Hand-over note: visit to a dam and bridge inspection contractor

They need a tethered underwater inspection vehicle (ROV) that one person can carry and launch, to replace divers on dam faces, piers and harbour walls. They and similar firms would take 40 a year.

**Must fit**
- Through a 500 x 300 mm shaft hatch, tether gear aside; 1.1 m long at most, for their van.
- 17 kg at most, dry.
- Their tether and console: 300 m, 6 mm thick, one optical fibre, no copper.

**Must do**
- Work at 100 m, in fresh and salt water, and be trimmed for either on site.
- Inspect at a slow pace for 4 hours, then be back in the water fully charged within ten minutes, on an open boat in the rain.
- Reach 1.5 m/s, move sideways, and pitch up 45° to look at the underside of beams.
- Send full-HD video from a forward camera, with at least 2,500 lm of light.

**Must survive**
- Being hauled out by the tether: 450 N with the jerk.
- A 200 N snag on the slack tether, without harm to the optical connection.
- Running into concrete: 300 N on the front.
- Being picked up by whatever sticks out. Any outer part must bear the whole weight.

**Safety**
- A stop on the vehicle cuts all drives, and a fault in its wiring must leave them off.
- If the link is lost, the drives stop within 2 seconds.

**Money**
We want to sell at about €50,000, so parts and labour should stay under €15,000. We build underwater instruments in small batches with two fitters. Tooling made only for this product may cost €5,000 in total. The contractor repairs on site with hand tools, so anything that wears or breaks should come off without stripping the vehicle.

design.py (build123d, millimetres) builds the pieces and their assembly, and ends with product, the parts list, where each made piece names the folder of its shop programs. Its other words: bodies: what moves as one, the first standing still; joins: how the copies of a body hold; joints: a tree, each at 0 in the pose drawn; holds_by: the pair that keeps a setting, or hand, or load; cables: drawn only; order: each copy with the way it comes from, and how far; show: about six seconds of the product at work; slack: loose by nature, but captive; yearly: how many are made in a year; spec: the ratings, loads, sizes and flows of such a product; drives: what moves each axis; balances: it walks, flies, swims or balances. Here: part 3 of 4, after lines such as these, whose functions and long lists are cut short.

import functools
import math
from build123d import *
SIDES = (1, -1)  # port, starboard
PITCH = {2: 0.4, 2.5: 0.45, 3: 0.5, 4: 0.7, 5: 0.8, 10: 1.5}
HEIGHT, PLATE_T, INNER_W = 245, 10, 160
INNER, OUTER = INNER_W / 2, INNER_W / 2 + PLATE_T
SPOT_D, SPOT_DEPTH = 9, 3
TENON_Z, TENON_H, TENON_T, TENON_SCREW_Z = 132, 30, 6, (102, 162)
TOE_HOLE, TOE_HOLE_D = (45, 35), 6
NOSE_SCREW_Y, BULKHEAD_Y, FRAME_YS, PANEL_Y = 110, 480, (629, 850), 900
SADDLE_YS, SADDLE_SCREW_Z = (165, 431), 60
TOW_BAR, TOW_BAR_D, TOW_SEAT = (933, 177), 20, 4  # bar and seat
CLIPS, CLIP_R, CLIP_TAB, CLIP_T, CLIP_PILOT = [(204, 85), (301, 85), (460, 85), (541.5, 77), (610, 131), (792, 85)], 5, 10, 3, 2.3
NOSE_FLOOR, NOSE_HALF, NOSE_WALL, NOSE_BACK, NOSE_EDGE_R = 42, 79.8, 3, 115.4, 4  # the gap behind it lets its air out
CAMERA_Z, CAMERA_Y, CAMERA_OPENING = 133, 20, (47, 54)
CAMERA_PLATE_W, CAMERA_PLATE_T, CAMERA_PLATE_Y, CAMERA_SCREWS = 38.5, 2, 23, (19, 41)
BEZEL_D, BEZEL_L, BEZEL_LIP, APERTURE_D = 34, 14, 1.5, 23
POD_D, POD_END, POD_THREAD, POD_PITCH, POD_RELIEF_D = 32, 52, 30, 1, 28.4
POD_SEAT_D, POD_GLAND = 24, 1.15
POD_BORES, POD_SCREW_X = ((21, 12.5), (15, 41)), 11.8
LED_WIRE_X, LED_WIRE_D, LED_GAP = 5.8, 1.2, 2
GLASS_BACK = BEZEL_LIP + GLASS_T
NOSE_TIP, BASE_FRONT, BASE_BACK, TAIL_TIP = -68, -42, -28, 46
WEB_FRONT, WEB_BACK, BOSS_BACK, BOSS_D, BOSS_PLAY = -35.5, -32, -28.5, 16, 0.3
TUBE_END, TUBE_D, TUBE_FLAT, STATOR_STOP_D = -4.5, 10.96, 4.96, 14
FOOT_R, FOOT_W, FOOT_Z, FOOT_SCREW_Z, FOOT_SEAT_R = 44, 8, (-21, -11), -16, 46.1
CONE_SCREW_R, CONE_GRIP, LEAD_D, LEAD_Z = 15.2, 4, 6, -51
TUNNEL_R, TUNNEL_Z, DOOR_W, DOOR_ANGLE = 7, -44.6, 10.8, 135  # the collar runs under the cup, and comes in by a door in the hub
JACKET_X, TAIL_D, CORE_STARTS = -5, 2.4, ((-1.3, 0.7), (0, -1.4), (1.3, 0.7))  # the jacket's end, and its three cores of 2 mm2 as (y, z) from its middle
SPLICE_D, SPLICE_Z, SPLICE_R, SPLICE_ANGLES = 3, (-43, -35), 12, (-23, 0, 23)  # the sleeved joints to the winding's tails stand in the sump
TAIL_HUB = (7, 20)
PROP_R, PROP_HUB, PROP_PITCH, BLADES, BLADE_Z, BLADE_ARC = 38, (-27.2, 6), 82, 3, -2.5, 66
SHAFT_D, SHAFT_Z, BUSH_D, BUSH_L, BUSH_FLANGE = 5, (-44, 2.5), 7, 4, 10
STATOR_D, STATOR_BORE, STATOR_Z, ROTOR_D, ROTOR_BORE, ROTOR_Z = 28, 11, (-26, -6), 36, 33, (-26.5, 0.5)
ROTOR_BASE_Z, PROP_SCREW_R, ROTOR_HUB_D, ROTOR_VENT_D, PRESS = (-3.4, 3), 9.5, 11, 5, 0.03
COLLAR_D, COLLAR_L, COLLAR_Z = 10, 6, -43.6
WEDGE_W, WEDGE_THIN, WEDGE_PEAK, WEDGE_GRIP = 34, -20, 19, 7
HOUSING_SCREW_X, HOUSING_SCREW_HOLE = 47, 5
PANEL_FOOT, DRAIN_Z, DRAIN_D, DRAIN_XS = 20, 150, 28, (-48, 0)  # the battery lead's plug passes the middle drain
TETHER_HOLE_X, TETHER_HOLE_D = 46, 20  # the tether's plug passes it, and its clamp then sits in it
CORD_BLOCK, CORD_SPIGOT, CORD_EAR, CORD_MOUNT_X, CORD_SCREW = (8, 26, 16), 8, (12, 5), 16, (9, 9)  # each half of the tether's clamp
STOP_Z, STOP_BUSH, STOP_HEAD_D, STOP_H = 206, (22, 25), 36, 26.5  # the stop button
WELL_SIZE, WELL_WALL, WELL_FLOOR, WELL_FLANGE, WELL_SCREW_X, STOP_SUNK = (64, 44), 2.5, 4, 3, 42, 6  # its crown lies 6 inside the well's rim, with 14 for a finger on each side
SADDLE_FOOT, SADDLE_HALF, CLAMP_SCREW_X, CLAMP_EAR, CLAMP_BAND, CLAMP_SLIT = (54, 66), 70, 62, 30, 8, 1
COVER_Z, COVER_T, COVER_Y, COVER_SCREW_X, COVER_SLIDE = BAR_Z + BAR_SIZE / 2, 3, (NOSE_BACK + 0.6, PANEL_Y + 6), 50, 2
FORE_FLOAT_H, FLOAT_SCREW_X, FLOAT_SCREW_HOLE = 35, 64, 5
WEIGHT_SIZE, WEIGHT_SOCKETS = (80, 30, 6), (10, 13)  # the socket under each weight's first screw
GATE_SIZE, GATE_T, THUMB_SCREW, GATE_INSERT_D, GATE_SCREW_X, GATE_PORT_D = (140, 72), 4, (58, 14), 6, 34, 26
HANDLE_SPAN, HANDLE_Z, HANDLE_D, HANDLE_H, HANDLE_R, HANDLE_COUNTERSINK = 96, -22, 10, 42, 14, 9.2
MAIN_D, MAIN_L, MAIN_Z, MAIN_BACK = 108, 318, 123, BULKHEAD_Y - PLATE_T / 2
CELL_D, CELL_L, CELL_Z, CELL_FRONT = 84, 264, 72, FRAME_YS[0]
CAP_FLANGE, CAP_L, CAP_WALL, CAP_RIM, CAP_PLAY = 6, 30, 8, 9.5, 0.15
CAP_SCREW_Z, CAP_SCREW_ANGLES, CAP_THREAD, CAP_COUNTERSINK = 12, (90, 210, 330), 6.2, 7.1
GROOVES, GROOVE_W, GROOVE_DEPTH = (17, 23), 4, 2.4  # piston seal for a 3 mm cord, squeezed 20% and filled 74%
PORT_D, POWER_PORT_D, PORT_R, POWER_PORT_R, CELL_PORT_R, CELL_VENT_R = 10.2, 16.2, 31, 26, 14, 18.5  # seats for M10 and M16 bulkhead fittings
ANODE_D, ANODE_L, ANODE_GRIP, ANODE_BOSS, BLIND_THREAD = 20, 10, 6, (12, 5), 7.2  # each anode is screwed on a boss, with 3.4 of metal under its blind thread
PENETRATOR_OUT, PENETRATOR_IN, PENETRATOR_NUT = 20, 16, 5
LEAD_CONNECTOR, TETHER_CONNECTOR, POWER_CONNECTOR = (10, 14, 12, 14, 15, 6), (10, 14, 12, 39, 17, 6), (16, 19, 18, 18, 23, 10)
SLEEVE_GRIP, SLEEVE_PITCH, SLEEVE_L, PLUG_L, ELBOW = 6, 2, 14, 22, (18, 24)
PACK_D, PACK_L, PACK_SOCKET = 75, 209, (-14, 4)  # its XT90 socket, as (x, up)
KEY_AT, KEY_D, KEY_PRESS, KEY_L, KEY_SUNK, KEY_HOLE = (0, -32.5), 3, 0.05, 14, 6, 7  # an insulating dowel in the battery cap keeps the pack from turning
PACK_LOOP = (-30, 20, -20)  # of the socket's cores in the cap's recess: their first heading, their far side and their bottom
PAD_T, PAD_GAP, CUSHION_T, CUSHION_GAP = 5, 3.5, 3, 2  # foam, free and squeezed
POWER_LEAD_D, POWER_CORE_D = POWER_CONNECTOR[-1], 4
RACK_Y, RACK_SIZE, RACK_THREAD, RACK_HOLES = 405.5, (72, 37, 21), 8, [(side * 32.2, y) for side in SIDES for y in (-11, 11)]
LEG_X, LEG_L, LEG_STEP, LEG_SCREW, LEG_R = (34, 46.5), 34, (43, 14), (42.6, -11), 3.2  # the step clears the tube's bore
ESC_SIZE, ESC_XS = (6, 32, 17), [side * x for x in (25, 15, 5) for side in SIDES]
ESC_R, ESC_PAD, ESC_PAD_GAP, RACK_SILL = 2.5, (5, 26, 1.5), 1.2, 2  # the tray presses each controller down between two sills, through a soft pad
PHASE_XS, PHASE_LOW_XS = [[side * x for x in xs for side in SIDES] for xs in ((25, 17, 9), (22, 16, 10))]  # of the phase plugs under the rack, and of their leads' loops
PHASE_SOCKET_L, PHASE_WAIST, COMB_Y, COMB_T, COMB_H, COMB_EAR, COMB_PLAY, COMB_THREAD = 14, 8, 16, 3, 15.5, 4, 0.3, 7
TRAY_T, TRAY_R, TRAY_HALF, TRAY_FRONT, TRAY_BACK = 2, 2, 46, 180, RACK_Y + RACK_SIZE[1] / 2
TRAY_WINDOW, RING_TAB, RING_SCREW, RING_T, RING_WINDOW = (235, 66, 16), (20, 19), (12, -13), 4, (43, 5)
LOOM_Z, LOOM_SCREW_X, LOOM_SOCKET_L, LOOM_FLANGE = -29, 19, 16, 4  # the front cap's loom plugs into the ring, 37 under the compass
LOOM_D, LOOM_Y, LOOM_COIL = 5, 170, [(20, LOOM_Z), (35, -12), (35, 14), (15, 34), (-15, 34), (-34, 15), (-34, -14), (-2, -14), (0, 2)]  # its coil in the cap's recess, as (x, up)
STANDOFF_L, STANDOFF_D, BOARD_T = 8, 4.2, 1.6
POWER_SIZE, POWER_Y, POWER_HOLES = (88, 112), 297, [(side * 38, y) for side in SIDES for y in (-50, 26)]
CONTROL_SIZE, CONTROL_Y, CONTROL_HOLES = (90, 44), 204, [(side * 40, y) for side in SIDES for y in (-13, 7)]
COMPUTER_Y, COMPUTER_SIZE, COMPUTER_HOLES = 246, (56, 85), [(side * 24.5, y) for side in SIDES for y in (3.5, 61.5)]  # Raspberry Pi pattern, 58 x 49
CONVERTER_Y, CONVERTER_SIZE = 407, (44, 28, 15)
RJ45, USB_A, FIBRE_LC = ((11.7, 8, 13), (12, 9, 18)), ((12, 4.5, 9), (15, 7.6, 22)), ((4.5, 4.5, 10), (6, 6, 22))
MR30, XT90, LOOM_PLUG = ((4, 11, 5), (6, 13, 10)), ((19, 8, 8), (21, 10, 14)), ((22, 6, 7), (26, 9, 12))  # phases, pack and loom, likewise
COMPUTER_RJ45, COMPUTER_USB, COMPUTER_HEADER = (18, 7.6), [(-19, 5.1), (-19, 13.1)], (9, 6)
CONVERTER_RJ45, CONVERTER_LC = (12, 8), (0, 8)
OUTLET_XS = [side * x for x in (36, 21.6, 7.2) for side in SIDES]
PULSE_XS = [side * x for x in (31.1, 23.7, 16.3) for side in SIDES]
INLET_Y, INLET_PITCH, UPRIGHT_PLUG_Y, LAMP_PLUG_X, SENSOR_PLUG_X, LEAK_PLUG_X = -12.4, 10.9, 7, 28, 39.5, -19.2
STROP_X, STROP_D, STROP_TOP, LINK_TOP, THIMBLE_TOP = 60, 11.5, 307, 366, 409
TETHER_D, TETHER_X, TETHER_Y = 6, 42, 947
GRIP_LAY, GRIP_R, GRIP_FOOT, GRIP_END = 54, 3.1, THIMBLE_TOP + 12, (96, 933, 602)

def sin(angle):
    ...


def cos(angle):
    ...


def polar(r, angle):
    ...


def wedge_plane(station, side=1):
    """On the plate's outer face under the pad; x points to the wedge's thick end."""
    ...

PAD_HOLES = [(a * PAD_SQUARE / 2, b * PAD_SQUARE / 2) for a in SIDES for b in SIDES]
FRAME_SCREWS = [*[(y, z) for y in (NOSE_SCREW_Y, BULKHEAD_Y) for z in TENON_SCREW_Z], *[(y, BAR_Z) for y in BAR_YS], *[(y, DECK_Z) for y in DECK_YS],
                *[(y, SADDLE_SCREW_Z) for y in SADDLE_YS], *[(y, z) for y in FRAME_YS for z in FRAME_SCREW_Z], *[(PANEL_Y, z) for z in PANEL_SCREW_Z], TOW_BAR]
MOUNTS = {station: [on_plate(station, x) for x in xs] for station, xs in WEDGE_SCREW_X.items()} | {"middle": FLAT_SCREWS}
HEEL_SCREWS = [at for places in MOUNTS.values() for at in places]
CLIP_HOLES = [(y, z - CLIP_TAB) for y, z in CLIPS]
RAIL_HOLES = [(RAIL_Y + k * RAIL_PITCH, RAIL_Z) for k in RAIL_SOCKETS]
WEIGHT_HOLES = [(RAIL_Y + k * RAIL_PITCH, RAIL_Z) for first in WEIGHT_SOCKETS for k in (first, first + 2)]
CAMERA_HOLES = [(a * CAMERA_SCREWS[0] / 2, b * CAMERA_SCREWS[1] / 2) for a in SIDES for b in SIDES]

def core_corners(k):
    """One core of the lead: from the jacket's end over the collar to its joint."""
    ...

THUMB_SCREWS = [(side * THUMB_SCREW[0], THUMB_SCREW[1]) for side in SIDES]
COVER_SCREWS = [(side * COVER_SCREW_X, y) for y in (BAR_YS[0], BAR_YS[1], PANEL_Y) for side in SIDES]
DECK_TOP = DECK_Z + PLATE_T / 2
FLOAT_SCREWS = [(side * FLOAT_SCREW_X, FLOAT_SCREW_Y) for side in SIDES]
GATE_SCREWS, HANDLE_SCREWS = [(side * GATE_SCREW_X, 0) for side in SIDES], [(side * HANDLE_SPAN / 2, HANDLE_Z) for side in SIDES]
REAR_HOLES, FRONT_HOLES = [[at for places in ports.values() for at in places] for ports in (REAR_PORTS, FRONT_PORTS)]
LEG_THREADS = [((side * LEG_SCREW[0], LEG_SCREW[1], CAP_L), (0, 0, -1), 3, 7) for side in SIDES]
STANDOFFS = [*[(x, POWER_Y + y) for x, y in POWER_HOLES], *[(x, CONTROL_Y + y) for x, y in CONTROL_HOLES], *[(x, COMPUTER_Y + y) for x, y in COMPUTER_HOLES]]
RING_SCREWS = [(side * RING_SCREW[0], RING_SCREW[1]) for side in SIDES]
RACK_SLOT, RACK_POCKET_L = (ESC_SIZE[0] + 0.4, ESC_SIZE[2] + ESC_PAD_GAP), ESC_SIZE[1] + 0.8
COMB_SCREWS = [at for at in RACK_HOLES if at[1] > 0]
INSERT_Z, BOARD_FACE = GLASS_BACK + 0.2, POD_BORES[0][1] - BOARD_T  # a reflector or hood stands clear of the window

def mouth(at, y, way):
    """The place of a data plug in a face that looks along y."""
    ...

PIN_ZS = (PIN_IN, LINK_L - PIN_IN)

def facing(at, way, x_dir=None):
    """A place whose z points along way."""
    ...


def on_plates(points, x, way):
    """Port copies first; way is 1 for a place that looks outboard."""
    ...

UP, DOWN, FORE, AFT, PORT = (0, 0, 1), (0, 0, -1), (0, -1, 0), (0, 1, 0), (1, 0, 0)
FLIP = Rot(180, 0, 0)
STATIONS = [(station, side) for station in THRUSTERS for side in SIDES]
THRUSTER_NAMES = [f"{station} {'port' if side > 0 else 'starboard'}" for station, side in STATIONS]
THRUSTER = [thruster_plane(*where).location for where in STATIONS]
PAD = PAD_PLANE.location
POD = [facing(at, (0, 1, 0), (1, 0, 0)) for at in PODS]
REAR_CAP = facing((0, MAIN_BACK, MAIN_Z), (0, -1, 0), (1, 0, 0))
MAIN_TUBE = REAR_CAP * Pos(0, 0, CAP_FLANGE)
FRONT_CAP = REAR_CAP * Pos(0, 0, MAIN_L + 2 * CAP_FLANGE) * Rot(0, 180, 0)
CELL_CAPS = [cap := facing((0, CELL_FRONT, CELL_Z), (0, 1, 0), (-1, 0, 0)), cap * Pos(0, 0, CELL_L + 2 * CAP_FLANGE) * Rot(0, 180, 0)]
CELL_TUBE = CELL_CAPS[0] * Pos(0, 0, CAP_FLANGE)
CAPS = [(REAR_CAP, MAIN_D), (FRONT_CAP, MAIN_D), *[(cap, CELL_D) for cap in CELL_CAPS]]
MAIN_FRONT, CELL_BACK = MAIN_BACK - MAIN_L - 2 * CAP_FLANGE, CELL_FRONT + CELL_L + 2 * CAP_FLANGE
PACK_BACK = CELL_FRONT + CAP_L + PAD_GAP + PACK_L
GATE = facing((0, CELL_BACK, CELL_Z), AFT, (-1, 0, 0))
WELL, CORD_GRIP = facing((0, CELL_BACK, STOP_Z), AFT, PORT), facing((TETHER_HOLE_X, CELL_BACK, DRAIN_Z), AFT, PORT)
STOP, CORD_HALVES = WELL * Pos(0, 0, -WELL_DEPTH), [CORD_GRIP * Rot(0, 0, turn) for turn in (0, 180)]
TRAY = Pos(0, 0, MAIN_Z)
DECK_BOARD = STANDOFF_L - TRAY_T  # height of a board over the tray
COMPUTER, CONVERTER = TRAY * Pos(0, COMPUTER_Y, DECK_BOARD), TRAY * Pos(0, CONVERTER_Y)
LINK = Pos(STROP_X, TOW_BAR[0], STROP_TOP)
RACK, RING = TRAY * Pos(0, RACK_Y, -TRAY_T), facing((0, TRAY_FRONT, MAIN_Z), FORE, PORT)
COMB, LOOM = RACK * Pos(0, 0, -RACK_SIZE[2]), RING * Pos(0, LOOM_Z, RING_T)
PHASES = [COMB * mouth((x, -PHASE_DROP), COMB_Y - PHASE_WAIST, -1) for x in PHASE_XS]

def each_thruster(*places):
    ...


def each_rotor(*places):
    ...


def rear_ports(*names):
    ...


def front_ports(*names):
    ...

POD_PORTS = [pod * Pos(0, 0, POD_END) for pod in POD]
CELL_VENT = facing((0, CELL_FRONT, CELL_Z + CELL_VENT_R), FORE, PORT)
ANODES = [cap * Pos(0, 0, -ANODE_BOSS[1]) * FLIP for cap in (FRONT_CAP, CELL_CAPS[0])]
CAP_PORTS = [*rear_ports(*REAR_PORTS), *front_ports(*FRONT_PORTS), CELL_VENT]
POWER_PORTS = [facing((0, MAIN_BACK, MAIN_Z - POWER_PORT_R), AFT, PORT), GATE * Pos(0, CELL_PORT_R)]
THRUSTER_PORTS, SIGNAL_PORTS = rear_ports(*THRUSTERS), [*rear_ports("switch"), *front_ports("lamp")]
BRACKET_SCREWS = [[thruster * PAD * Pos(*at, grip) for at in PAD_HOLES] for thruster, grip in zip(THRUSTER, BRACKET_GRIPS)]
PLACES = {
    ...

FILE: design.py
    "Battery handle": [GATE * Pos(0, HANDLE_Z, GATE_T)],
    "Handle screw": [GATE * Pos(*at, 0.1) * FLIP for at in HANDLE_SCREWS],

    "Frame screw": on_plates(FRAME_SCREWS, OUTER - SPOT_DEPTH, 1),
    "Nose insert": on_plates([(NOSE_SCREW_Y, z) for z in TENON_SCREW_Z], NOSE_HALF, 1),
    "Toe insert": on_plates([TOE_HOLE], INNER, -1),
    "Weight insert": on_plates(RAIL_HOLES, INNER, -1),
    "Weight screw": on_plates(WEIGHT_HOLES, INNER - WEIGHT_SIZE[2], -1),
    "Lead clip": [facing((side * INNER, y, z), (-side, 0, 0), (0, 0, 1)) for side in SIDES for y, z in CLIP_HOLES],
    "Clip screw": on_plates(CLIP_HOLES, INNER - CLIP_T, -1),
    "Saddle insert": [Pos(side * CLAMP_SCREW_X, y, MAIN_Z - CLAMP_SLIT / 2) for y in SADDLE_YS for side in SIDES],
    "Deck insert": [Pos(*at, DECK_TOP) for at in FLOAT_SCREWS],
    "Cover insert": [Pos(side * COVER_SCREW_X, PANEL_Y, COVER_Z) for side in SIDES],
    "Clamp screw": [Pos(side * CLAMP_SCREW_X, y, MAIN_Z + CLAMP_EAR) for y in SADDLE_YS for side in SIDES],
    "Housing screw": [facing((side * HOUSING_SCREW_X, MAIN_BACK + PLATE_T, MAIN_Z), (0, 1, 0)) for side in SIDES],
    "Float washer": [Pos(*at, DECK_TOP + FORE_FLOAT_H) for at in FLOAT_SCREWS],
    "Float screw": [Pos(*at, DECK_TOP + FORE_FLOAT_H + 1) for at in FLOAT_SCREWS],
    "Gate insert": [GATE * Pos(*at) for at in THUMB_SCREWS],
    "Cover screw": [Pos(*at, COVER_Z + COVER_T) for at in COVER_SCREWS],
    "Thumb screw": [GATE * Pos(*at, GATE_T) for at in THUMB_SCREWS],
    "Power switch": [STOP],
    "Switch nut": [STOP * Pos(0, 0, -WELL_FLOOR) * FLIP],
    "Stop well": [WELL],
    "Well screw": [WELL * Pos(side * WELL_SCREW_X, 0, WELL_FLANGE) for side in SIDES],
    # thrusters
    "Duct": THRUSTER,
    "Stator base": THRUSTER,
    "Bearing tube": each_thruster(Rot(0, 0, -90)),
    "Potting": THRUSTER,
    "Nose cone": THRUSTER,
    "Tail cone": THRUSTER,
    "Motor stator": THRUSTER,
    "Motor rotor": each_rotor(Location()),
    "Rotor base": each_rotor(Location()),
    "Shaft": each_rotor(Location()),
    "Right propeller": each_rotor(Location())[0::2],
    "Left propeller": each_rotor(Location())[1::2],
    "Bush": each_thruster(Pos(0, 0, WEB_FRONT) * FLIP, Pos(0, 0, TUBE_END)),
    "Thrust washer": each_thruster(Pos(0, 0, COLLAR_Z + COLLAR_L)),
    "Collar": each_thruster(Pos(0, 0, COLLAR_Z) * Rot(0, 0, DOOR_ANGLE)),
    "Set screw": each_thruster(facing((*polar(SHAFT_D / 2 + 4, DOOR_ANGLE), COLLAR_Z + COLLAR_L / 2), (*polar(1, DOOR_ANGLE), 0))),
    "Propeller screw": each_rotor(*[Pos(side * PROP_SCREW_R, 0, PROP_HUB[1]) for side in SIDES]),
    "Arm screw": each_thruster(*[facing((*polar(FOOT_SEAT_R, angle), FOOT_SCREW_Z), (*polar(1, angle), 0)) for angle in (0, 90, 180, 270)]),
    "Cone insert": each_thruster(*[Pos(0, side * CONE_SCREW_R, BASE_FRONT) * FLIP for side in SIDES]),
    "Cone screw": each_thruster(*[Pos(0, side * CONE_SCREW_R, BASE_FRONT - CONE_GRIP) * FLIP for side in SIDES]),
    "Tail insert": each_thruster(Pos(0, 0, TAIL_HUB[1]) * FLIP),
    "Tail screw": each_thruster(Pos(0, 0, TAIL_HUB[1] - 3) * FLIP),
    "Pad insert": each_thruster(*[PAD * Pos(*at) for at in PAD_HOLES]),
    "Wedge screw": [place for k in (0, 1, 4, 5) for place in BRACKET_SCREWS[k]],
    "Pad screw": [place for k in (2, 3) for place in BRACKET_SCREWS[k]],
    "Port front bracket": [wedge_plane("front", 1).location],
    "Starboard front bracket": [wedge_plane("front", -1).location],
    "Port middle bracket": [Plane.YZ.offset(OUTER).location],
    "Starboard middle bracket": [Plane.YZ.offset(-OUTER).location],
    "Port rear bracket": [wedge_plane("rear", 1).location],
    "Starboard rear bracket": [wedge_plane("rear", -1).location],
    "Plate insert": on_plates(HEEL_SCREWS, INNER, -1),
    "Heel screw": on_plates(HEEL_SCREWS, OUTER + WEDGE_GRIP, 1),
    # pods: the camera first, then the port and the starboard lamp
    "Pod body": POD,
    "Camera bezel": POD[:1],
    "Lamp bezel": POD[1:],
    "Pod window": [pod * Pos(0, 0, BEZEL_LIP) for pod in POD],
    "Window O-ring": [pod * Pos(0, 0, GLASS_BACK + POD_GLAND / 2) for pod in POD],
    "Lens hood": [POD[0] * Pos(0, 0, INSERT_Z)],
    "Camera module": [POD[0] * Pos(0, 0, POD_BORES[0][1])],
    "Reflector": [pod * Pos(0, 0, INSERT_Z) for pod in POD[1:]],
    "LED spacer": [pod * Pos(0, 0, BOARD_FACE - LED_GAP) for pod in POD[1:]],
    "Lamp LED": [pod * Pos(0, 0, POD_BORES[0][1]) for pod in POD[1:]],
    "LED driver": [pod * Pos(0, 0, POD_BORES[0][1] + 2) for pod in POD[1:]],
    "Pod screw": [pod * Pos(side * POD_SCREW_X, 0, POD_END + NOSE_WALL) for pod in POD for side in SIDES],
    "Camera plate": [facing((0, CAMERA_PLATE_Y + CAMERA_PLATE_T, CAMERA_Z), (0, -1, 0), (1, 0, 0))],
    "Camera insert": [facing((x, CAMERA_PLATE_Y + CAMERA_PLATE_T, CAMERA_Z + z), (0, -1, 0)) for x, z in CAMERA_HOLES],
    "Camera screw": [facing((x, CAMERA_PLATE_Y, CAMERA_Z + z), (0, -1, 0)) for x, z in CAMERA_HOLES],
    # housings
    "Electronics tube": [MAIN_TUBE],
    "Rear cap": [REAR_CAP],
    "Front cap": [FRONT_CAP],
    "Battery tube": [CELL_TUBE],
    "Battery cap": CELL_CAPS[:1],
    "Socket cap": CELL_CAPS[1:],
    "Main O-ring": [cap * Pos(0, 0, z + GROOVE_W / 2) for cap, _ in CAPS[:2] for z in GROOVES],
    "Battery O-ring": [cap * Pos(0, 0, z + GROOVE_W / 2) for cap, _ in CAPS[2:] for z in GROOVES],
    "Cap screw": [cap * facing((*polar(d / 2 - 0.19, angle), CAP_SCREW_Z), (*polar(1, angle), 0)) for cap, d in CAPS for angle in CAP_SCREW_ANGLES],
    "Penetrator": POD_PORTS,
    "Thruster socket": THRUSTER_PORTS,
    "Thruster plug": THRUSTER_PORTS,
    "Signal socket": SIGNAL_PORTS,
    "Signal plug": SIGNAL_PORTS,
    "Camera socket": front_ports("camera"),
    "Camera plug": front_ports("camera"),
    "Tether socket": rear_ports("tether"),
    "Tether plug": rear_ports("tether"),
    "Depth sensor": front_ports("depth"),
    "Vent plug": [*front_ports("vent"), CELL_VENT],
    "Anode": ANODES,
    "Anode screw": [anode * Pos(0, 0, ANODE_GRIP) for anode in ANODES],
    "Power socket": POWER_PORTS[:1],
    "Power plug": POWER_PORTS[:1],
    "Battery socket": POWER_PORTS[1:],
    "Battery plug": POWER_PORTS[1:],
    "Power O-ring": [port * Pos(0, 0, 0.575) for port in POWER_PORTS],
    "Power nut": [port * Pos(0, 0, -CAP_WALL) * FLIP for port in POWER_PORTS],
    "Port O-ring": [port * Pos(0, 0, 0.575) for port in (*CAP_PORTS, *POD_PORTS)],
    "Port nut": [port * Pos(0, 0, -CAP_WALL) * FLIP for port in CAP_PORTS],
    "Battery pack": [CELL_CAPS[0] * Pos(0, 0, CAP_L + PAD_GAP)],
    "Pack key": [CELL_CAPS[0] * Pos(*KEY_AT, CAP_L - KEY_SUNK)],
    "Pack plug": [mouth((PACK_SOCKET[0], CELL_Z + PACK_SOCKET[1]), PACK_BACK, 1)],
    "Pack pad": [cap * Pos(0, 0, CAP_L) for cap in CELL_CAPS],
    "Battery cushion": [CELL_CAPS[0] * FLIP],
    # electronics
    "Tray": [TRAY],
    "Tray ring": [RING],
    "Loom socket": [LOOM],
    "Loom plug": [LOOM],
    "Loom screw": [LOOM * Pos(side * LOOM_SCREW_X, 0) for side in SIDES],
    "Leg screw": [REAR_CAP * Pos(at) * Pos(0, 0, LEG_L) for at, *_ in LEG_THREADS],
    "Clinch nut": [facing((x, TRAY_FRONT + TRAY_T, MAIN_Z + up), AFT) for x, up in RING_SCREWS],
    "Ring screw": [facing((x, TRAY_FRONT - RING_T, MAIN_Z + up), FORE) for x, up in RING_SCREWS],
    "Board standoff": [*[TRAY * Pos(*at) * FLIP for at in STANDOFFS[:4]], *[TRAY * Pos(*at, -TRAY_T) for at in STANDOFFS[4:8]]],
    "Computer standoff": [TRAY * Pos(*at, -TRAY_T) for at in STANDOFFS[8:]],
    "Power board": [TRAY * Pos(0, POWER_Y, -STANDOFF_L) * Rot(0, 180, 0)],
    "Control board": [TRAY * Pos(0, CONTROL_Y, DECK_BOARD)],
    "Computer": [COMPUTER],
    "Board screw": [*[TRAY * Pos(*at, -STANDOFF_L - BOARD_T) * FLIP for at in STANDOFFS[:4]], *[TRAY * Pos(*at, DECK_BOARD + BOARD_T) for at in STANDOFFS[4:8]]],
    "Computer screw": [TRAY * Pos(*at, DECK_BOARD + BOARD_T) for at in STANDOFFS[8:]],
    "Media converter": [CONVERTER],
    "Ethernet plug": [COMPUTER * mouth(COMPUTER_RJ45, COMPUTER_SIZE[1], 1), CONVERTER * mouth(CONVERTER_RJ45, -CONVERTER_SIZE[1] / 2, -1)],
    "USB plug": [COMPUTER * mouth(at, COMPUTER_SIZE[1], 1) for at in COMPUTER_USB],
    "Fibre plug": [CONVERTER * mouth(CONVERTER_LC, -CONVERTER_SIZE[1] / 2, -1)],
    "Controller rack": [RACK],
    "Speed controller": [RACK * Pos(x, 0, -RACK_SLOT[1]) for x in ESC_XS],
    "Controller pad": [RACK * Pos(x, 0, -ESC_PAD_GAP) for x in ESC_XS],
    "Socket comb": [COMB],
    "Comb screw": [COMB * Pos(*at, -COMB_EAR) * FLIP for at in COMB_SCREWS],
    "Phase socket": PHASES,
    "Phase plug": PHASES,
    "Rack screw": [TRAY * Pos(x, RACK_Y + y) for x, y in RACK_HOLES],
    "Leak probe": [facing((0, TRAY_FRONT, MAIN_Z - 42), (0, 1, 0), (1, 0, 0))],
    # tether
    "Tether strop": [Pos(STROP_X, *TOW_BAR)],
    "Tether link": [LINK],
    "Link pin": [LINK * facing((0, 0, z), PORT) for z in PIN_ZS],
    "Tether thimble": [Pos(STROP_X, TOW_BAR[0], LINK_TOP)],
    "Grip eye": [Pos(STROP_X, TOW_BAR[0], THIMBLE_TOP)],
    "Tether clamp": CORD_HALVES,
    "Clamp liner": [CORD_GRIP],
    "Cross insert": [half * facing((CORD_BLOCK[0], -CORD_SCREW[0], CORD_SCREW[1]), PORT) for half in CORD_HALVES],
    "Cross screw": [half * facing((CORD_BLOCK[0], *CORD_SCREW), PORT) for half in CORD_HALVES],
    "Ear insert": [half * Pos(CORD_MOUNT_X, 0) for half in CORD_HALVES],
    "Ear screw": [half * Pos(CORD_MOUNT_X, 0, CORD_EAR[1]) for half in CORD_HALVES],
}


def copies(name, shape):
    return [place * shape for place in PLACES[name]]


def named(name, *numbers):
    return [f"{name}-{n}" for n in numbers or range(1, len(PLACES[name]) + 1)]


def share(k, count):
    """The numbers of the k-th set of count copies."""
    return range(k * count + 1, (k + 1) * count + 1)


def point(place, x=0, y=0, z=0):
    return (place * Pos(x, y, z)).position


def heading(place, z=1, x=0):
    return [round(v, 5) for v in point(place, x, 0, z) - place.position]


# ---------------------------------------------------------------- cables


def lead(d, corners, finish="black rubber", bend=3.2):
    """A cable along straights between corners, each rounded to a radius of so many diameters."""
    corners = [Vector(c) for c in corners]
    ways = [(b - a).normalized() for a, b in zip(corners, corners[1:])]
    stops = [(corners[0], ways[0])]
    for corner, before, after in zip(corners[1:], ways, ways[1:]):
        half = math.radians(before.get_angle(after)) / 2
        reach = bend * d * math.tan(half)
        crown = corner + (after - before).normalized() * bend * d * (1 / math.cos(half) - 1)
        stops += [(corner - before * reach, before), *[(crown, (before + after).normalized())] * (half > 0.4), (corner + after * reach, after)]
    stops.append((corners[-1], ways[-1]))
    return {"d": d, "finish": finish, "through": [["frame", [round(v, 2) for v in at], [round(v, 4) for v in way]] for at, way in stops]}


def strand(turn, finish):
    """One of the three strands of the tether's grip."""
    foot = Vector(STROP_X, TOW_BAR[0], GRIP_FOOT)
    run = Vector(GRIP_END) - foot
    steps = round(run.length / GRIP_LAY * 4)
    spin = math.pi / 2 * GRIP_R * steps
    stops = [(foot + run * k / steps + Vector(*polar(GRIP_R, turn + 90 * k)), (run + Vector(*polar(spin, turn + 90 * k + 90))).normalized()) for k in range(steps + 1)]
    return {"d": TETHER_D, "finish": finish, "through": [["strop", [round(v, 2) for v in at], [round(v, 4) for v in way]] for at, way in stops]}


def level(place, y):
    """The point at y on the axis of a port or a plug."""
    return (place.position.X, y, place.position.Z)


def wet_end(port, connector=LEAD_CONNECTOR):
    """Where the lead leaves the plug."""
    return point(port, z=connector[3] + PLUG_L)


def dry_end(port):
    return point(port, z=-PENETRATOR_IN)


def plug_end(name, k, size):
    return point(PLACES[name][k], z=size[1][2])


def over_tray(*corners):
    return [(x, y, MAIN_Z + up) for x, y, up in corners]


ESC_FLOOR, ESC_FRONT = MAIN_Z - TRAY_T - RACK_SLOT[1], RACK_Y - ESC_SIZE[1] / 2
ESC_PHASE_Z, ESC_POWER_Z, PHASE_LOW_Z = ESC_FLOOR + 4.4, ESC_FLOOR + 9.4, MAIN_Z - 40.5
POWER_FACE, CONTROL_FACE = MAIN_Z - STANDOFF_L - BOARD_T, MAIN_Z + DECK_BOARD + BOARD_T
POWER_FRONT, POWER_BACK = POWER_Y - POWER_SIZE[1] / 2, POWER_Y + POWER_SIZE[1] / 2
CONTROL_BACK, UPRIGHT_Y, RISER_Y = CONTROL_Y + CONTROL_SIZE[1] / 2, CONTROL_Y + UPRIGHT_PLUG_Y, TRAY_WINDOW[0] - 1
EDGE_PLUG_Z, UPRIGHT_PLUG_Z = CONTROL_FACE + 2.2, CONTROL_FACE + 6
CLIP_X = INNER - CLIP_R
THRUSTER_WAYS = {"front": [(95, 117, 99), (95, 153, 85), (CLIP_X, 185, 85), (CLIP_X, 533, 85)], "middle": [(99, 510, 77), (CLIP_X, 529, 77), (CLIP_X, 568, 77)],
                 "rear": [(106, 851, 85), (CLIP_X, 807, 85), (CLIP_X, 770, 85), (CLIP_X, 660, 131), (CLIP_X, 592, 131)]}
LEAD_REACH = {"front": 33, "middle": 44, "rear": 45}  # from the thruster's axis to the lead's first bend
TURN_Y = {"front": 533, "middle": 568, "rear": 530}  # where it turns toward the rear cap
NOSE_FOLD, LAMP_FOLD, CAMERA_FOLD = (84, 123), (41, 102), (35, 190)  # the pods' leads fold inside the nose: between two y, through an (x, z)
RISERS = {"starboard lamp": (-10, -27.4), "camera": (-3.5, -13), "port lamp": (3.5, 20), "depth": (10, 27.4)}  # x at the loom's socket, and in the tray's window
TETHER_GREEN, ROPE = "#c4dc3c rubber", "#f2f2e8 plastic"
RED_WIRE, BLUE_WIRE, YELLOW_WIRE, WHITE_WIRE, GREY_WIRE, BLACK_WIRE = [colour + " plastic" for colour in ("red", "blue", "yellow", "white", "grey", "black")]


def motor_core(place, k):
    """A core of the lead, its sleeved joint, and the winding's tail."""
    at = polar(SPLICE_R, SPLICE_ANGLES[k])
    return [lead(TAIL_D, [point(place, *corner) for corner in core_corners(k)], bend=3), lead(SPLICE_D, [point(place, *at, z) for z in SPLICE_Z]),
            lead(TAIL_D, [point(place, *at, z) for z in (SPLICE_Z[1], STATOR_Z[0])])]


def thruster_leads(k):
    """From the winding to the potted jacket, through the plate to the plug; inside, from the socket to the phase plug, by a loop to the speed controller, and on to both boards."""
    (station, side), place, port, x, phase, low = STATIONS[k], THRUSTER[k], THRUSTER_PORTS[k], ESC_XS[k], PHASES[k], PHASE_LOW_XS[k]
    outside = [point(place, r, 0, LEAD_Z) for r in (JACKET_X, -LEAD_REACH[station])] + [(side * a, b, c) for a, b, c in THRUSTER_WAYS[station]]
    under, turn = MAIN_Z - TRAY_T - 2, ESC_FRONT - 22
    tail, pigtail = point(phase, z=-PHASE_SOCKET_L), plug_end("Phase plug", k, MR30)
    return [
        *[cable for n in range(len(SPLICE_ANGLES)) for cable in motor_core(place, n)],
        lead(LEAD_D, [*outside, level(port, TURN_Y[station]), wet_end(port)]),
        lead(4, [dry_end(port), level(port, dry_end(port).Y - 11.5), level(phase, tail.Y + 11.5), tail], BLUE_WIRE, 3),
        lead(4, [pigtail, level(phase, pigtail.Y - 8), (low, turn + 19.5, PHASE_LOW_Z), (low, turn, PHASE_LOW_Z), (x, turn, ESC_PHASE_Z), (x, ESC_FRONT, ESC_PHASE_Z)], BLUE_WIRE, 3),
        lead(4, [(x, ESC_FRONT, ESC_POWER_Z), (x, ESC_FRONT - 7, ESC_POWER_Z), (OUTLET_XS[k], POWER_BACK + 14, POWER_FACE - 2.6), (OUTLET_XS[k], POWER_BACK, POWER_FACE - 2.6)], RED_WIRE),
        lead(1.4, [(x, ESC_FRONT, under), (x, POWER_BACK - 10, under), (PULSE_XS[k], POWER_FRONT + 30, under), (PULSE_XS[k], RISER_Y, under),
                   (PULSE_XS[k], RISER_Y, EDGE_PLUG_Z), (PULSE_XS[k], CONTROL_BACK, EDGE_PLUG_Z)], WHITE_WIRE)]


def pod_lead(pod, depth, x, z, port):
    """Its fold gives the slack to draw the plug."""
    front, back = NOSE_FOLD
    return lead(LEAD_D, [point(pod, z=POD_BORES[0][1] + depth), level(pod, back), (x, back, z), (x, front, z), level(port, front), wet_end(port)])


def cap_tail(d, port, finish="black rubber"):
    """From a fitting of the front cap to the loom."""
    x, up = LOOM_COIL[-1]
    return lead(d, [dry_end(port), level(port, LOOM_Y), *over_tray((x, LOOM_Y, up))], finish, 3)


def riser(name, up):
    """From the loom's socket aft under the tray, and up through its window."""
    (start, x), back = RISERS[name], point(LOOM, z=-LOOM_SOCKET_L).Y
    return over_tray((start, back, LOOM_Z), (start, back + 7, LOOM_Z), (x, RISER_Y - 16, LOOM_Z), (x, RISER_Y, LOOM_Z), (x, RISER_Y, up))


def lamp_leads(k):
    side, pod, port, board = SIDES[k], POD[k + 1], SIGNAL_PORTS[k + 1], POD_BORES[0][1]
    return [
        *[lead(LED_WIRE_D, [point(pod, pole * LED_WIRE_X, 0, BOARD_FACE - 0.8), point(pod, pole * LED_WIRE_X, 0, board + 2)], finish) for pole, finish in ((1, RED_WIRE), (-1, BLACK_WIRE))],
        pod_lead(pod, 20, side * LAMP_FOLD[0], LAMP_FOLD[1], port), cap_tail(2.4, port),
        lead(2.4, [*riser(("port lamp", "starboard lamp")[k], 27), *over_tray((side * LAMP_PLUG_X, UPRIGHT_Y, 27)), (side * LAMP_PLUG_X, UPRIGHT_Y, UPRIGHT_PLUG_Z)])]


def pack_core(pole, finish):
    """One of the two fine-stranded 6 mm2 cores from the battery socket to the pack's plug. Its loop lets the cap stand 40 clear of the tube."""
    (slant, far, bottom), (x, up), out, stud = PACK_LOOP, PACK_SOCKET, pole * 2.2, CELL_BACK - PENETRATOR_IN
    x0, z0 = -out * sin(slant), CELL_PORT_R + out * cos(slant)
    loop = [(x0, z0), (far + out, z0 + (far + out - x0) * sin(slant) / cos(slant)), (far + out, bottom - out), (x - out, bottom - out), (x - out, up - XT90[1][1] / 2)]
    return lead(POWER_CORE_D, [(x0, stud, CELL_Z + z0), *[(a, stud - 3 * POWER_CORE_D, CELL_Z + b) for a, b in loop]], finish, 3)


def battery_core(pole, finish):
    """One of the two 6 mm2 PTFE cores from the power socket to the inlet's contact."""
    port, inlet = POWER_PORTS[0], POWER_Y + INLET_Y
    run = [(-pole * 2.2, y, port.position.Z) for y in (dry_end(port).Y, POWER_BACK + 2)]
    return lead(POWER_CORE_D, [*run, *[(-pole * INLET_PITCH / 2, y, POWER_FACE - 5.2) for y in (inlet + 48, inlet + 24)]], finish)


STOP_PORT, (CAMERA_PORT,), (TETHER_PORT,), (DEPTH_PORT,) = SIGNAL_PORTS[0], front_ports("camera"), rear_ports("tether"), front_ports("depth")
ELBOW_END = point(POWER_PORTS[1], 0, ELBOW[1], POWER_CONNECTOR[3] + ELBOW[0])
PATCH_ENDS, USB_ENDS = [[plug_end(name, k, size) for k in range(2)] for name, size in (("Ethernet plug", RJ45), ("USB plug", USB_A))]
FIBRE_END, PATCH_Y = plug_end("Fibre plug", 0, FIBRE_LC), (PATCH_ENDS[0].Y + PATCH_ENDS[1].Y) / 2
LEAK_Z = MAIN_Z - 40.5

# Rails. 14.8 V: pack with its own fuse and protection, XT90 plug, 70 A wet connectors, 6 mm2 cores, XT90 inlet, 60 A fuse, shunt, MOSFET main switch.
#   It feeds six XT30 outlets (25 A peak each), one for each speed controller, and through a 4 A fuse and the control board both lamp drivers (1 A each).
#   An INA226 at the shunt reads amps (to 240 A) and volts. By it the computer holds the sum to 40 A lasting and 60 A for 10 s, counts the charge, warns the pilot and corrects the compass.
# 5 V, 3 A: step-down converter on the power board, for control board, computer, and by USB the camera and the media converter.
# 3.3 V, 50 mA: regulator on the control board, for inertial unit, compass, pulse generator, watchdog, depth sensor and leak probe; the INA226 has a regulator of its own.
# Each motor: three phase wires, through a wet connector and an MR30 plug, from its speed controller, which reads back EMF; pulses come from the control board. No brakes, encoders or fans.
# Stop: the mushroom button at the stern has two channels. Its changeover contact feeds the main switch's gates when pulled, and shorts them when pushed, which cuts every drive and which no leak undoes;
#   a comparator passes that contact only under about 100 ohms and drops it over about 250, so a cut lead or a wet, open socket stays off and the MOSFETs are never half on. Its make contact enables the pulses.
#   The computer ends the pulses 1 s after the link is lost, and the watchdog 0.5 s after the computer hangs.
# Every wet lead has a plug at the housing. The sockets' tails pass port and nut bare, and get their dry plugs in the open, before the cap meets rack or tube.
# The front cap's four tails form one loom, coiled in its recess: the cap draws out 150, the loom unplugs at the tray ring, and the chassis is then free to come out aft.
# The harness between the boards is a flat cable, pin 1 to pin 1. The tether goes on 300 m to a console, which is left out.
CABLES = [
    *[cable for k in range(len(STATIONS)) for cable in thruster_leads(k)],
    *[cable for k in range(2) for cable in lamp_leads(k)],
    # camera and depth sensor, and the loom that gathers their tails and the lamps'
    pod_lead(POD[0], 18, *CAMERA_FOLD, CAMERA_PORT), cap_tail(3, CAMERA_PORT), cap_tail(2, DEPTH_PORT, YELLOW_WIRE),
    lead(LOOM_D, over_tray(*[(x, LOOM_Y, up) for x, up in ((LOOM_PLUG[1][0] / 2, LOOM_Z), *LOOM_COIL)]), GREY_WIRE, 3),
    lead(3, [*riser("camera", 38), *over_tray((RISERS["camera"][1], 400, 38)), level(PLACES["USB plug"][1], 400), USB_ENDS[1]]),
    lead(2, [*riser("depth", 23), *over_tray((SENSOR_PLUG_X, 262, 23)), (SENSOR_PLUG_X, 262, EDGE_PLUG_Z), (SENSOR_PLUG_X, CONTROL_BACK, EDGE_PLUG_Z)], YELLOW_WIRE),
    # stop button: through the frames' windows to the rear cap, and on to the control board
    lead(LEAD_D, [point(STOP, z=-STOP_BUSH[1]), level(STOP, 830), (15, 830, 134), (15, 560, 134), level(STOP_PORT, 525), wet_end(STOP_PORT)]),
    lead(2.4, [dry_end(STOP_PORT), level(STOP_PORT, 452), *over_tray((-4, 436, 21), (-SENSOR_PLUG_X, 408, 21)), *[(-SENSOR_PLUG_X, y, EDGE_PLUG_Z) for y in (370, CONTROL_BACK)]], YELLOW_WIRE),
    # battery: its lead goes from the stern through the middle drain, with a bow of slack over the battery
    pack_core(1, RED_WIRE), pack_core(-1, BLACK_WIRE),
    lead(POWER_LEAD_D, [ELBOW_END, *[(x, y, DRAIN_Z) for x, y in ((0, ELBOW_END.Y), (0, 825), (-45, 780), (-45, 700), (0, 655), (0, 600))],
                        level(POWER_PORTS[0], 535), wet_end(POWER_PORTS[0], POWER_CONNECTOR)]),
    battery_core(1, RED_WIRE), battery_core(-1, BLACK_WIRE),

    # between the boards, the computer and the media converter; the patch lead has a loop
    lead(1.4, [(0, POWER_FRONT, POWER_FACE - 2.6), (0, RISER_Y, POWER_FACE - 2.6), (0, RISER_Y, EDGE_PLUG_Z), (0, CONTROL_BACK, EDGE_PLUG_Z)], RED_WIRE),
    lead(3, [(0, y, UPRIGHT_PLUG_Z + up) for y, up in ((UPRIGHT_Y, 0), (UPRIGHT_Y, 13), (COMPUTER_Y + COMPUTER_HEADER[0], 13), (COMPUTER_Y + COMPUTER_HEADER[0], 0))], GREY_WIRE),
    lead(3, [PATCH_ENDS[0], level(PLACES["Ethernet plug"][0], PATCH_Y + 10), *over_tray((15, PATCH_Y + 10, 34), (15, PATCH_Y - 10, 34)), level(PLACES["Ethernet plug"][1], PATCH_Y - 10), PATCH_ENDS[1]], BLUE_WIRE),
    lead(2.5, [USB_ENDS[0], level(PLACES["USB plug"][0], USB_ENDS[0].Y + 6), *over_tray((-32, 378, 8), (-32, CONVERTER_Y, 8), (-CONVERTER_SIZE[0] / 2, CONVERTER_Y, 8))], RED_WIRE),
    lead(1.4, [(0, TRAY_FRONT + 3, LEAK_Z), (0, TRAY_FRONT + 10, LEAK_Z), (LEAK_PLUG_X, RISER_Y, LEAK_Z), *over_tray((LEAK_PLUG_X, RISER_Y, 20), (LEAK_PLUG_X, UPRIGHT_Y, 20)),
               (LEAK_PLUG_X, UPRIGHT_Y, UPRIGHT_PLUG_Z - 2)], WHITE_WIRE),
    # tether: bend-insensitive fibre to the media converter, a bow of slack up to the clamp in the stern panel, the slack tail outside, and the grip that takes the pull
    lead(2, [dry_end(TETHER_PORT), level(TETHER_PORT, FIBRE_END.Y - 14), level(PLACES["Fibre plug"][0], FIBRE_END.Y - 14), FIBRE_END], YELLOW_WIRE, 5.7),
    lead(TETHER_D, [wet_end(TETHER_PORT, TETHER_CONNECTOR), level(TETHER_PORT, 555), *[(TETHER_HOLE_X, y, DRAIN_Z - sag) for y, sag in ((615, 0), (680, 0), (740, 26), (800, 0), (PANEL_Y + 24, 0))],
                    (TETHER_X, TETHER_Y, DRAIN_Z), (TETHER_X - 1, TETHER_Y - 1, 270), (TETHER_X + 1, TETHER_Y, 335), (STROP_X - 6, TETHER_Y, GRIP_FOOT - 6), (STROP_X - GRIP_R, TOW_BAR[0], GRIP_FOOT + 14)], TETHER_GREEN),
    strand(60, TETHER_GREEN), strand(180, ROPE), strand(300, ROPE),
]

# ---------------------------------------------------------------- order of assembly


def put(name, *numbers, way=None, travel=40, z=1):
    """Steps for copies that come along way, or else each along its own z."""
    return [{"put": [copy], "from": list(way) if way else heading(PLACES[name][int(copy.rpartition("-")[2]) - 1], z), "travel": travel} for copy in named(name, *numbers)]


def group(name, steps, way, travel):
    return [{"group": name, "steps": steps}, {"put": ["@" + name], "from": list(way), "travel": travel}]


def bracket_name(k):
    station, side = STATIONS[k]
    return f"{'Port' if side > 0 else 'Starboard'} {station} bracket"


def propeller_name(k):
    return f"{'Left' if k % 2 else 'Right'} propeller-{k // 2 + 1}"


def thruster_steps(k):
    n, name, (station, side) = k + 1, THRUSTER_NAMES[k], STATIONS[k]
    aft, fore, inboard = heading(THRUSTER[k]), heading(THRUSTER[k], -1), heading(THRUSTER[k], 0, -1)
    door = heading(THRUSTER[k] * Rot(0, 0, DOOR_ANGLE), 0, 1)
    rotor = [*put("Rotor base", n), *put("Shaft", n, way=fore, travel=12), *put("Motor rotor", n, way=fore, travel=55)]
    tube = [*put("Bearing tube", n), *put("Bush", 2 * n - 1, travel=15)]
    core = [*put("Stator base", n), *put("Cone insert", *share(k, 2), travel=20), *group(name + " tube", tube, aft, 15), *put("Motor stator", n, way=aft),
            *put("Bush", 2 * n, travel=15), {"put": named("Potting", n), "in_place": "poured"},
            *put("Thrust washer", n, way=door, travel=30), *put("Collar", n, way=door, travel=30), *group(name + " rotor", rotor, aft, 50), *put("Set screw", n, travel=20),
            *put("Nose cone", n, way=fore, travel=25), *put("Cone screw", *share(k, 2), travel=30), {"put": [propeller_name(k)], "from": aft, "travel": 40}, *put("Propeller screw", *share(k, 2), travel=12)]
    tail = [*put("Tail cone", n), *put("Tail insert", n, travel=12)]
    screws = put("Pad screw", *share(k % 2, 4), travel=15) if station == "middle" else put("Wedge screw", *share(k % 2 + k // 4 * 2, 4))
    mount = put("Heel screw", *[k % 2 * len(HEEL_SCREWS) + HEEL_SCREWS.index(at) + 1 for at in MOUNTS[station]], travel=110 if station == "middle" else 45)
    steps = [*put("Duct", n), *put("Pad insert", *share(k, 4), travel=10), *group(name + " tail", tail, aft, 15), *put("Tail screw", n, travel=45), *group(name + " core", core, fore, 45),
             *put("Arm screw", *share(k, 4), travel=12), *put(bracket_name(k), way=inboard, travel=15), *screws]
    return [*group(name + " thruster", steps, (side, 0, 0), 30), *mount]


def plate_steps(hand):
    return [*put(("Port plate", "Starboard plate")[hand]), *put("Toe insert", hand + 1, travel=15), *put("Weight insert", *share(hand, len(RAIL_HOLES)), travel=12),
            *put("Trim weight", *share(hand, len(WEIGHT_SOCKETS)), travel=15), *put("Weight screw", *share(hand, len(WEIGHT_HOLES)), travel=20),
            *put("Plate insert", *share(hand, len(HEEL_SCREWS)), travel=12), *put("Lead clip", *share(hand, len(CLIPS)), travel=12), *put("Clip screw", *share(hand, len(CLIPS)), travel=12)]


def pod_steps(k):
    n, fore = k + 1, (0, -1, 0)
    filling = [*put("LED driver", k, way=fore), *put("Lamp LED", k, way=fore), *put("LED spacer", k, way=fore), *put("Reflector", k, way=fore)] if k else [*put("Camera module", way=fore), *put("Lens hood", way=fore)]
    steps = [*put("Pod body", n), *put("Port O-ring", len(CAP_PORTS) + n, travel=5), *put("Penetrator", n, travel=25), *filling,
             *put("Window O-ring", n, way=fore, travel=10), *put("Pod window", n, way=fore, travel=10), *(put("Lamp bezel", k, way=fore) if k else put("Camera bezel", way=fore))]
    return [*group(f"pod {n}", steps, fore, 85), *put("Pod screw", *share(k, 2), travel=50)]


PORT_FITTINGS = [*[("Thruster socket", k + 1) for k in range(len(STATIONS))], ("Signal socket", 1), ("Tether socket", 1), ("Signal socket", 2), ("Signal socket", 3), ("Camera socket", 1),
                 ("Depth sensor", 1), ("Vent plug", 1), ("Vent plug", 2)]
FIRST_FRONT, FIRST_CELL = len(REAR_HOLES) + 1, len(REAR_HOLES) + len(FRONT_HOLES) + 1


def cap_steps(cap, rings, ports):
    fittings = [step for n in ports for step in (*put("Port O-ring", n, travel=30), *put(*PORT_FITTINGS[n - 1], travel=45), *put("Port nut", n, travel=30))]
    return [*put(cap), *fittings, *[{"put": [ring], "in_place": "opened"} for ring in rings]]


def power_steps(socket, n):
    return [*put("Power O-ring", n, travel=45), *put(socket, travel=60), *put("Power nut", n, travel=30)]


def anode_steps(n):
    return [*put("Anode", n, travel=15), *put("Anode screw", n, travel=20)]


def pod_plug_step(name, n):
    """Down between the deck rails, forward over the clamp into the nose, and back on to its socket."""
    return {"put": named(name, n), "path": [[0, -10, 0], [0, 0, round(DECK_TOP + 10 - PLACES[name][n - 1].position.Z, 1)], [0, 70, 0], [0, 0, 70]]}


RACK_STEPS = [*put("Controller rack"), *put("Speed controller", travel=25), *put("Controller pad", travel=10)]
COMB_STEPS = [*put("Socket comb"), *put("Phase socket", way=UP, travel=20)]
RING_STEPS = [*put("Tray ring"), *put("Loom socket", z=-1, travel=10), *put("Loom screw", travel=15), *put("Leak probe", travel=10)]
TRAY_STEPS = [*put("Tray"), *put("Board standoff", z=-1, travel=12), *put("Computer standoff", z=-1, travel=12), *put("Clinch nut", travel=5), *put("Power board", travel=15),
              *group("ring", RING_STEPS, FORE, 20), *put("Ring screw", travel=15), *put("Control board"), *put("Computer"), *put("Board screw", travel=15), *put("Computer screw", travel=25)]
CHASSIS_STEPS = [*cap_steps("Rear cap", named("Main O-ring", 1, 2), range(1, FIRST_FRONT)), *power_steps("Power socket", 1), *group("rack", RACK_STEPS, FORE, 20), *put("Leg screw", travel=70),
                 *group("comb", COMB_STEPS, DOWN, 30), *put("Comb screw", travel=30), *put("Phase plug", travel=12),
                 *group("tray", TRAY_STEPS, UP, 60), *put("Rack screw", travel=15), *put("Media converter"), *put("USB plug", travel=12), *put("Ethernet plug", travel=15), *put("Fibre plug", travel=12)]
MAIN_STEPS = [*put("Electronics tube"), *group("chassis", CHASSIS_STEPS, AFT, 320), *put("Loom plug", travel=40),
              *group("front cap", [*cap_steps("Front cap", named("Main O-ring", 3, 4), range(FIRST_FRONT, FIRST_CELL)), *anode_steps(1)], FORE, 35), *put("Cap screw", *share(0, 6), travel=12)]
GATE_STEPS = [*put("Battery gate"), *put("Battery handle", travel=15), *put("Handle screw", travel=15)]
VENT_CAP_STEPS = [*cap_steps("Battery cap", named("Battery O-ring", 1, 2), [FIRST_CELL]), *anode_steps(2), *put("Pack key", travel=15), *put("Pack pad", 1)]
CELL_STEPS = [*put("Battery tube"), *group("vent cap", VENT_CAP_STEPS, FORE, 45), *put("Battery pack", way=AFT, travel=250), *put("Pack plug", travel=45),
              *group("socket cap", [*cap_steps("Socket cap", named("Battery O-ring", 3, 4), []), *power_steps("Battery socket", 2), *put("Pack pad", 2)], AFT, 35),
              *put("Cap screw", *share(1, 6), travel=12), *put("Battery cushion"), *group("gate", GATE_STEPS, AFT, 25), *put("Gate screw", travel=45)]
NOSE_STEPS = [*put("Nose"), *put("Nose insert", travel=15), *put("Camera insert", travel=20), *put("Camera plate", travel=20), *put("Camera screw", travel=20),
              *[step for k in range(len(POD)) for step in pod_steps(k)]]
PANEL_STEPS = [*put("Stern panel"), *put("Gate insert", travel=15), *put("Cover insert", travel=15), *put("Ear insert", travel=15),
               *group("stop button", [*put("Stop well"), *put("Power switch", travel=60), *put("Switch nut", travel=25)], AFT, 60), *put("Well screw", travel=15)]
HALF_STEPS = [[*put("Tether clamp", n), *put("Cross insert", n, travel=10)] for n in (1, 2)]
CORD_STEPS = [*HALF_STEPS[1], *put("Clamp liner", way=PORT, travel=15), *group("clamp half", HALF_STEPS[0], PORT, 15), *put("Cross screw", travel=20)]
ORDER = [
    *plate_steps(1),
    *[step for k in range(len(SADDLE_YS)) for step in group(f"saddle {k + 1}", [*put("Saddle", k + 1), *put("Saddle insert", *share(k, 2), travel=15)], PORT, 15)],
    *group("stern panel", PANEL_STEPS, PORT, 15), *[step for name in ("Bulkhead", "Stop frame", "Guide frame", "Tow bar", "Top bar") for step in put(name, way=PORT, travel=15)],
    *put("Deck rail", 2, way=PORT, travel=15), *group("nose", NOSE_STEPS, PORT, 180), *put("Frame screw", *share(1, len(FRAME_SCREWS)), travel=20),
    *group("port side", [*plate_steps(0), *put("Deck rail", 1, way=(-1, 0, 0), travel=15)], PORT, 30), *put("Frame screw", *share(0, len(FRAME_SCREWS)), travel=20), *put("Deck insert", travel=15),
    *[step for k in range(len(STATIONS)) for step in thruster_steps(k)],
    *group("electronics housing", MAIN_STEPS, UP, 190), *put("Housing screw", travel=30), *put("Clamp", way=UP, travel=130), *put("Clamp screw", travel=130),
    *put("Signal plug", 1, travel=10), *[pod_plug_step(*plug) for plug in (("Camera plug", 1), ("Signal plug", 2), ("Signal plug", 3))], *put("Power plug", travel=10), *put("Thruster plug", travel=10),
    *put("Fore float", travel=70), *put("Float washer", travel=25), *put("Float screw", travel=70), *put("Aft float", travel=80), *put("Top cover", travel=20), *put("Cover screw", travel=20),
    *put("Tether plug", travel=15), *group("tether clamp", CORD_STEPS, AFT, 60), *put("Ear screw", travel=50), *group("battery", CELL_STEPS, AFT, 360), *put("Thumb screw", travel=60), *put("Battery plug", travel=15),
    {"put": named("Tether strop"), "in_place": "tied"}, *put("Tether link"), *put("Link pin", 1, travel=15), *put("Tether thimble"), *put("Link pin", 2, travel=15), {"put": named("Grip eye"), "in_place": "tied"},
]

# ---------------------------------------------------------------- the product

WHITE, BLACK, NYLON_BLACK, BLUE, ANODISED, STEEL = "#eef1ee plastic", "#1c1d1f plastic", "#18191a plastic", "#2f86d6 plastic", "#17181a anodised aluminium", "stainless steel"
ALUMINIUM = "aluminium 6061-T6"


def made(name, material, finish, **more):
    return {name: {"folder": name.lower().replace(" ", "_"), "material": material, "finish": finish, **more}}


def bought(name, what, finish=STEEL, **more):
    return {name: {"bought": what, "finish": finish, **more}}


def thread(male, d, z0, z1, pitch=None):
    return {"male": male, "d": d, "pitch": pitch or PITCH[d], "from": [0, 0, z0], "to": [0, 0, z1]}


def fitting(name, what, grams, finish=ANODISED, material="aluminium", more=(), stud=10):
    return bought(name, what, finish, material=material, grams=grams, threads=[thread(True, stud, 0, -PENETRATOR_IN, 1.5), *more])


def connector(name, what, size, socket_grams, plug_grams):
    """A wet bulkhead socket and its plug. The socket's shell is anodised aluminium, like the caps; the plug's is black plastic."""
    stud, _, nose, high, *_ = size
    sleeves = [thread(male, nose, high - SLEEVE_GRIP, high, SLEEVE_PITCH) for male in (True, False)]
    return (fitting(name + " socket", f"wet bulkhead connector socket M{stud}, keyed, 300 m, {what}", socket_grams, more=sleeves[:1], stud=stud)
            | bought(name + " plug", f"wet connector plug with knurled locking sleeve, keyed, 300 m, {what}", BLACK, grams=plug_grams, threads=sleeves[1:]))


def nut(name, stud, flats, grams, finish="red paint"):
    return bought(name, f"bulkhead nut M{stud} x 1.5, {flats} across flats", finish, material="aluminium", grams=grams, threads=[thread(False, stud, 0, PENETRATOR_NUT, 1.5)])


def rubber_ring(name, size):
    return bought(name, "ORING " + size, "black rubber", material="rubber NBR")


MOTOR = "frameless brushless outrunner motor 36 x 27, 9 teeth, 12 magnets, epoxy potted, 14.8 V 350 W"
PIECES = {}
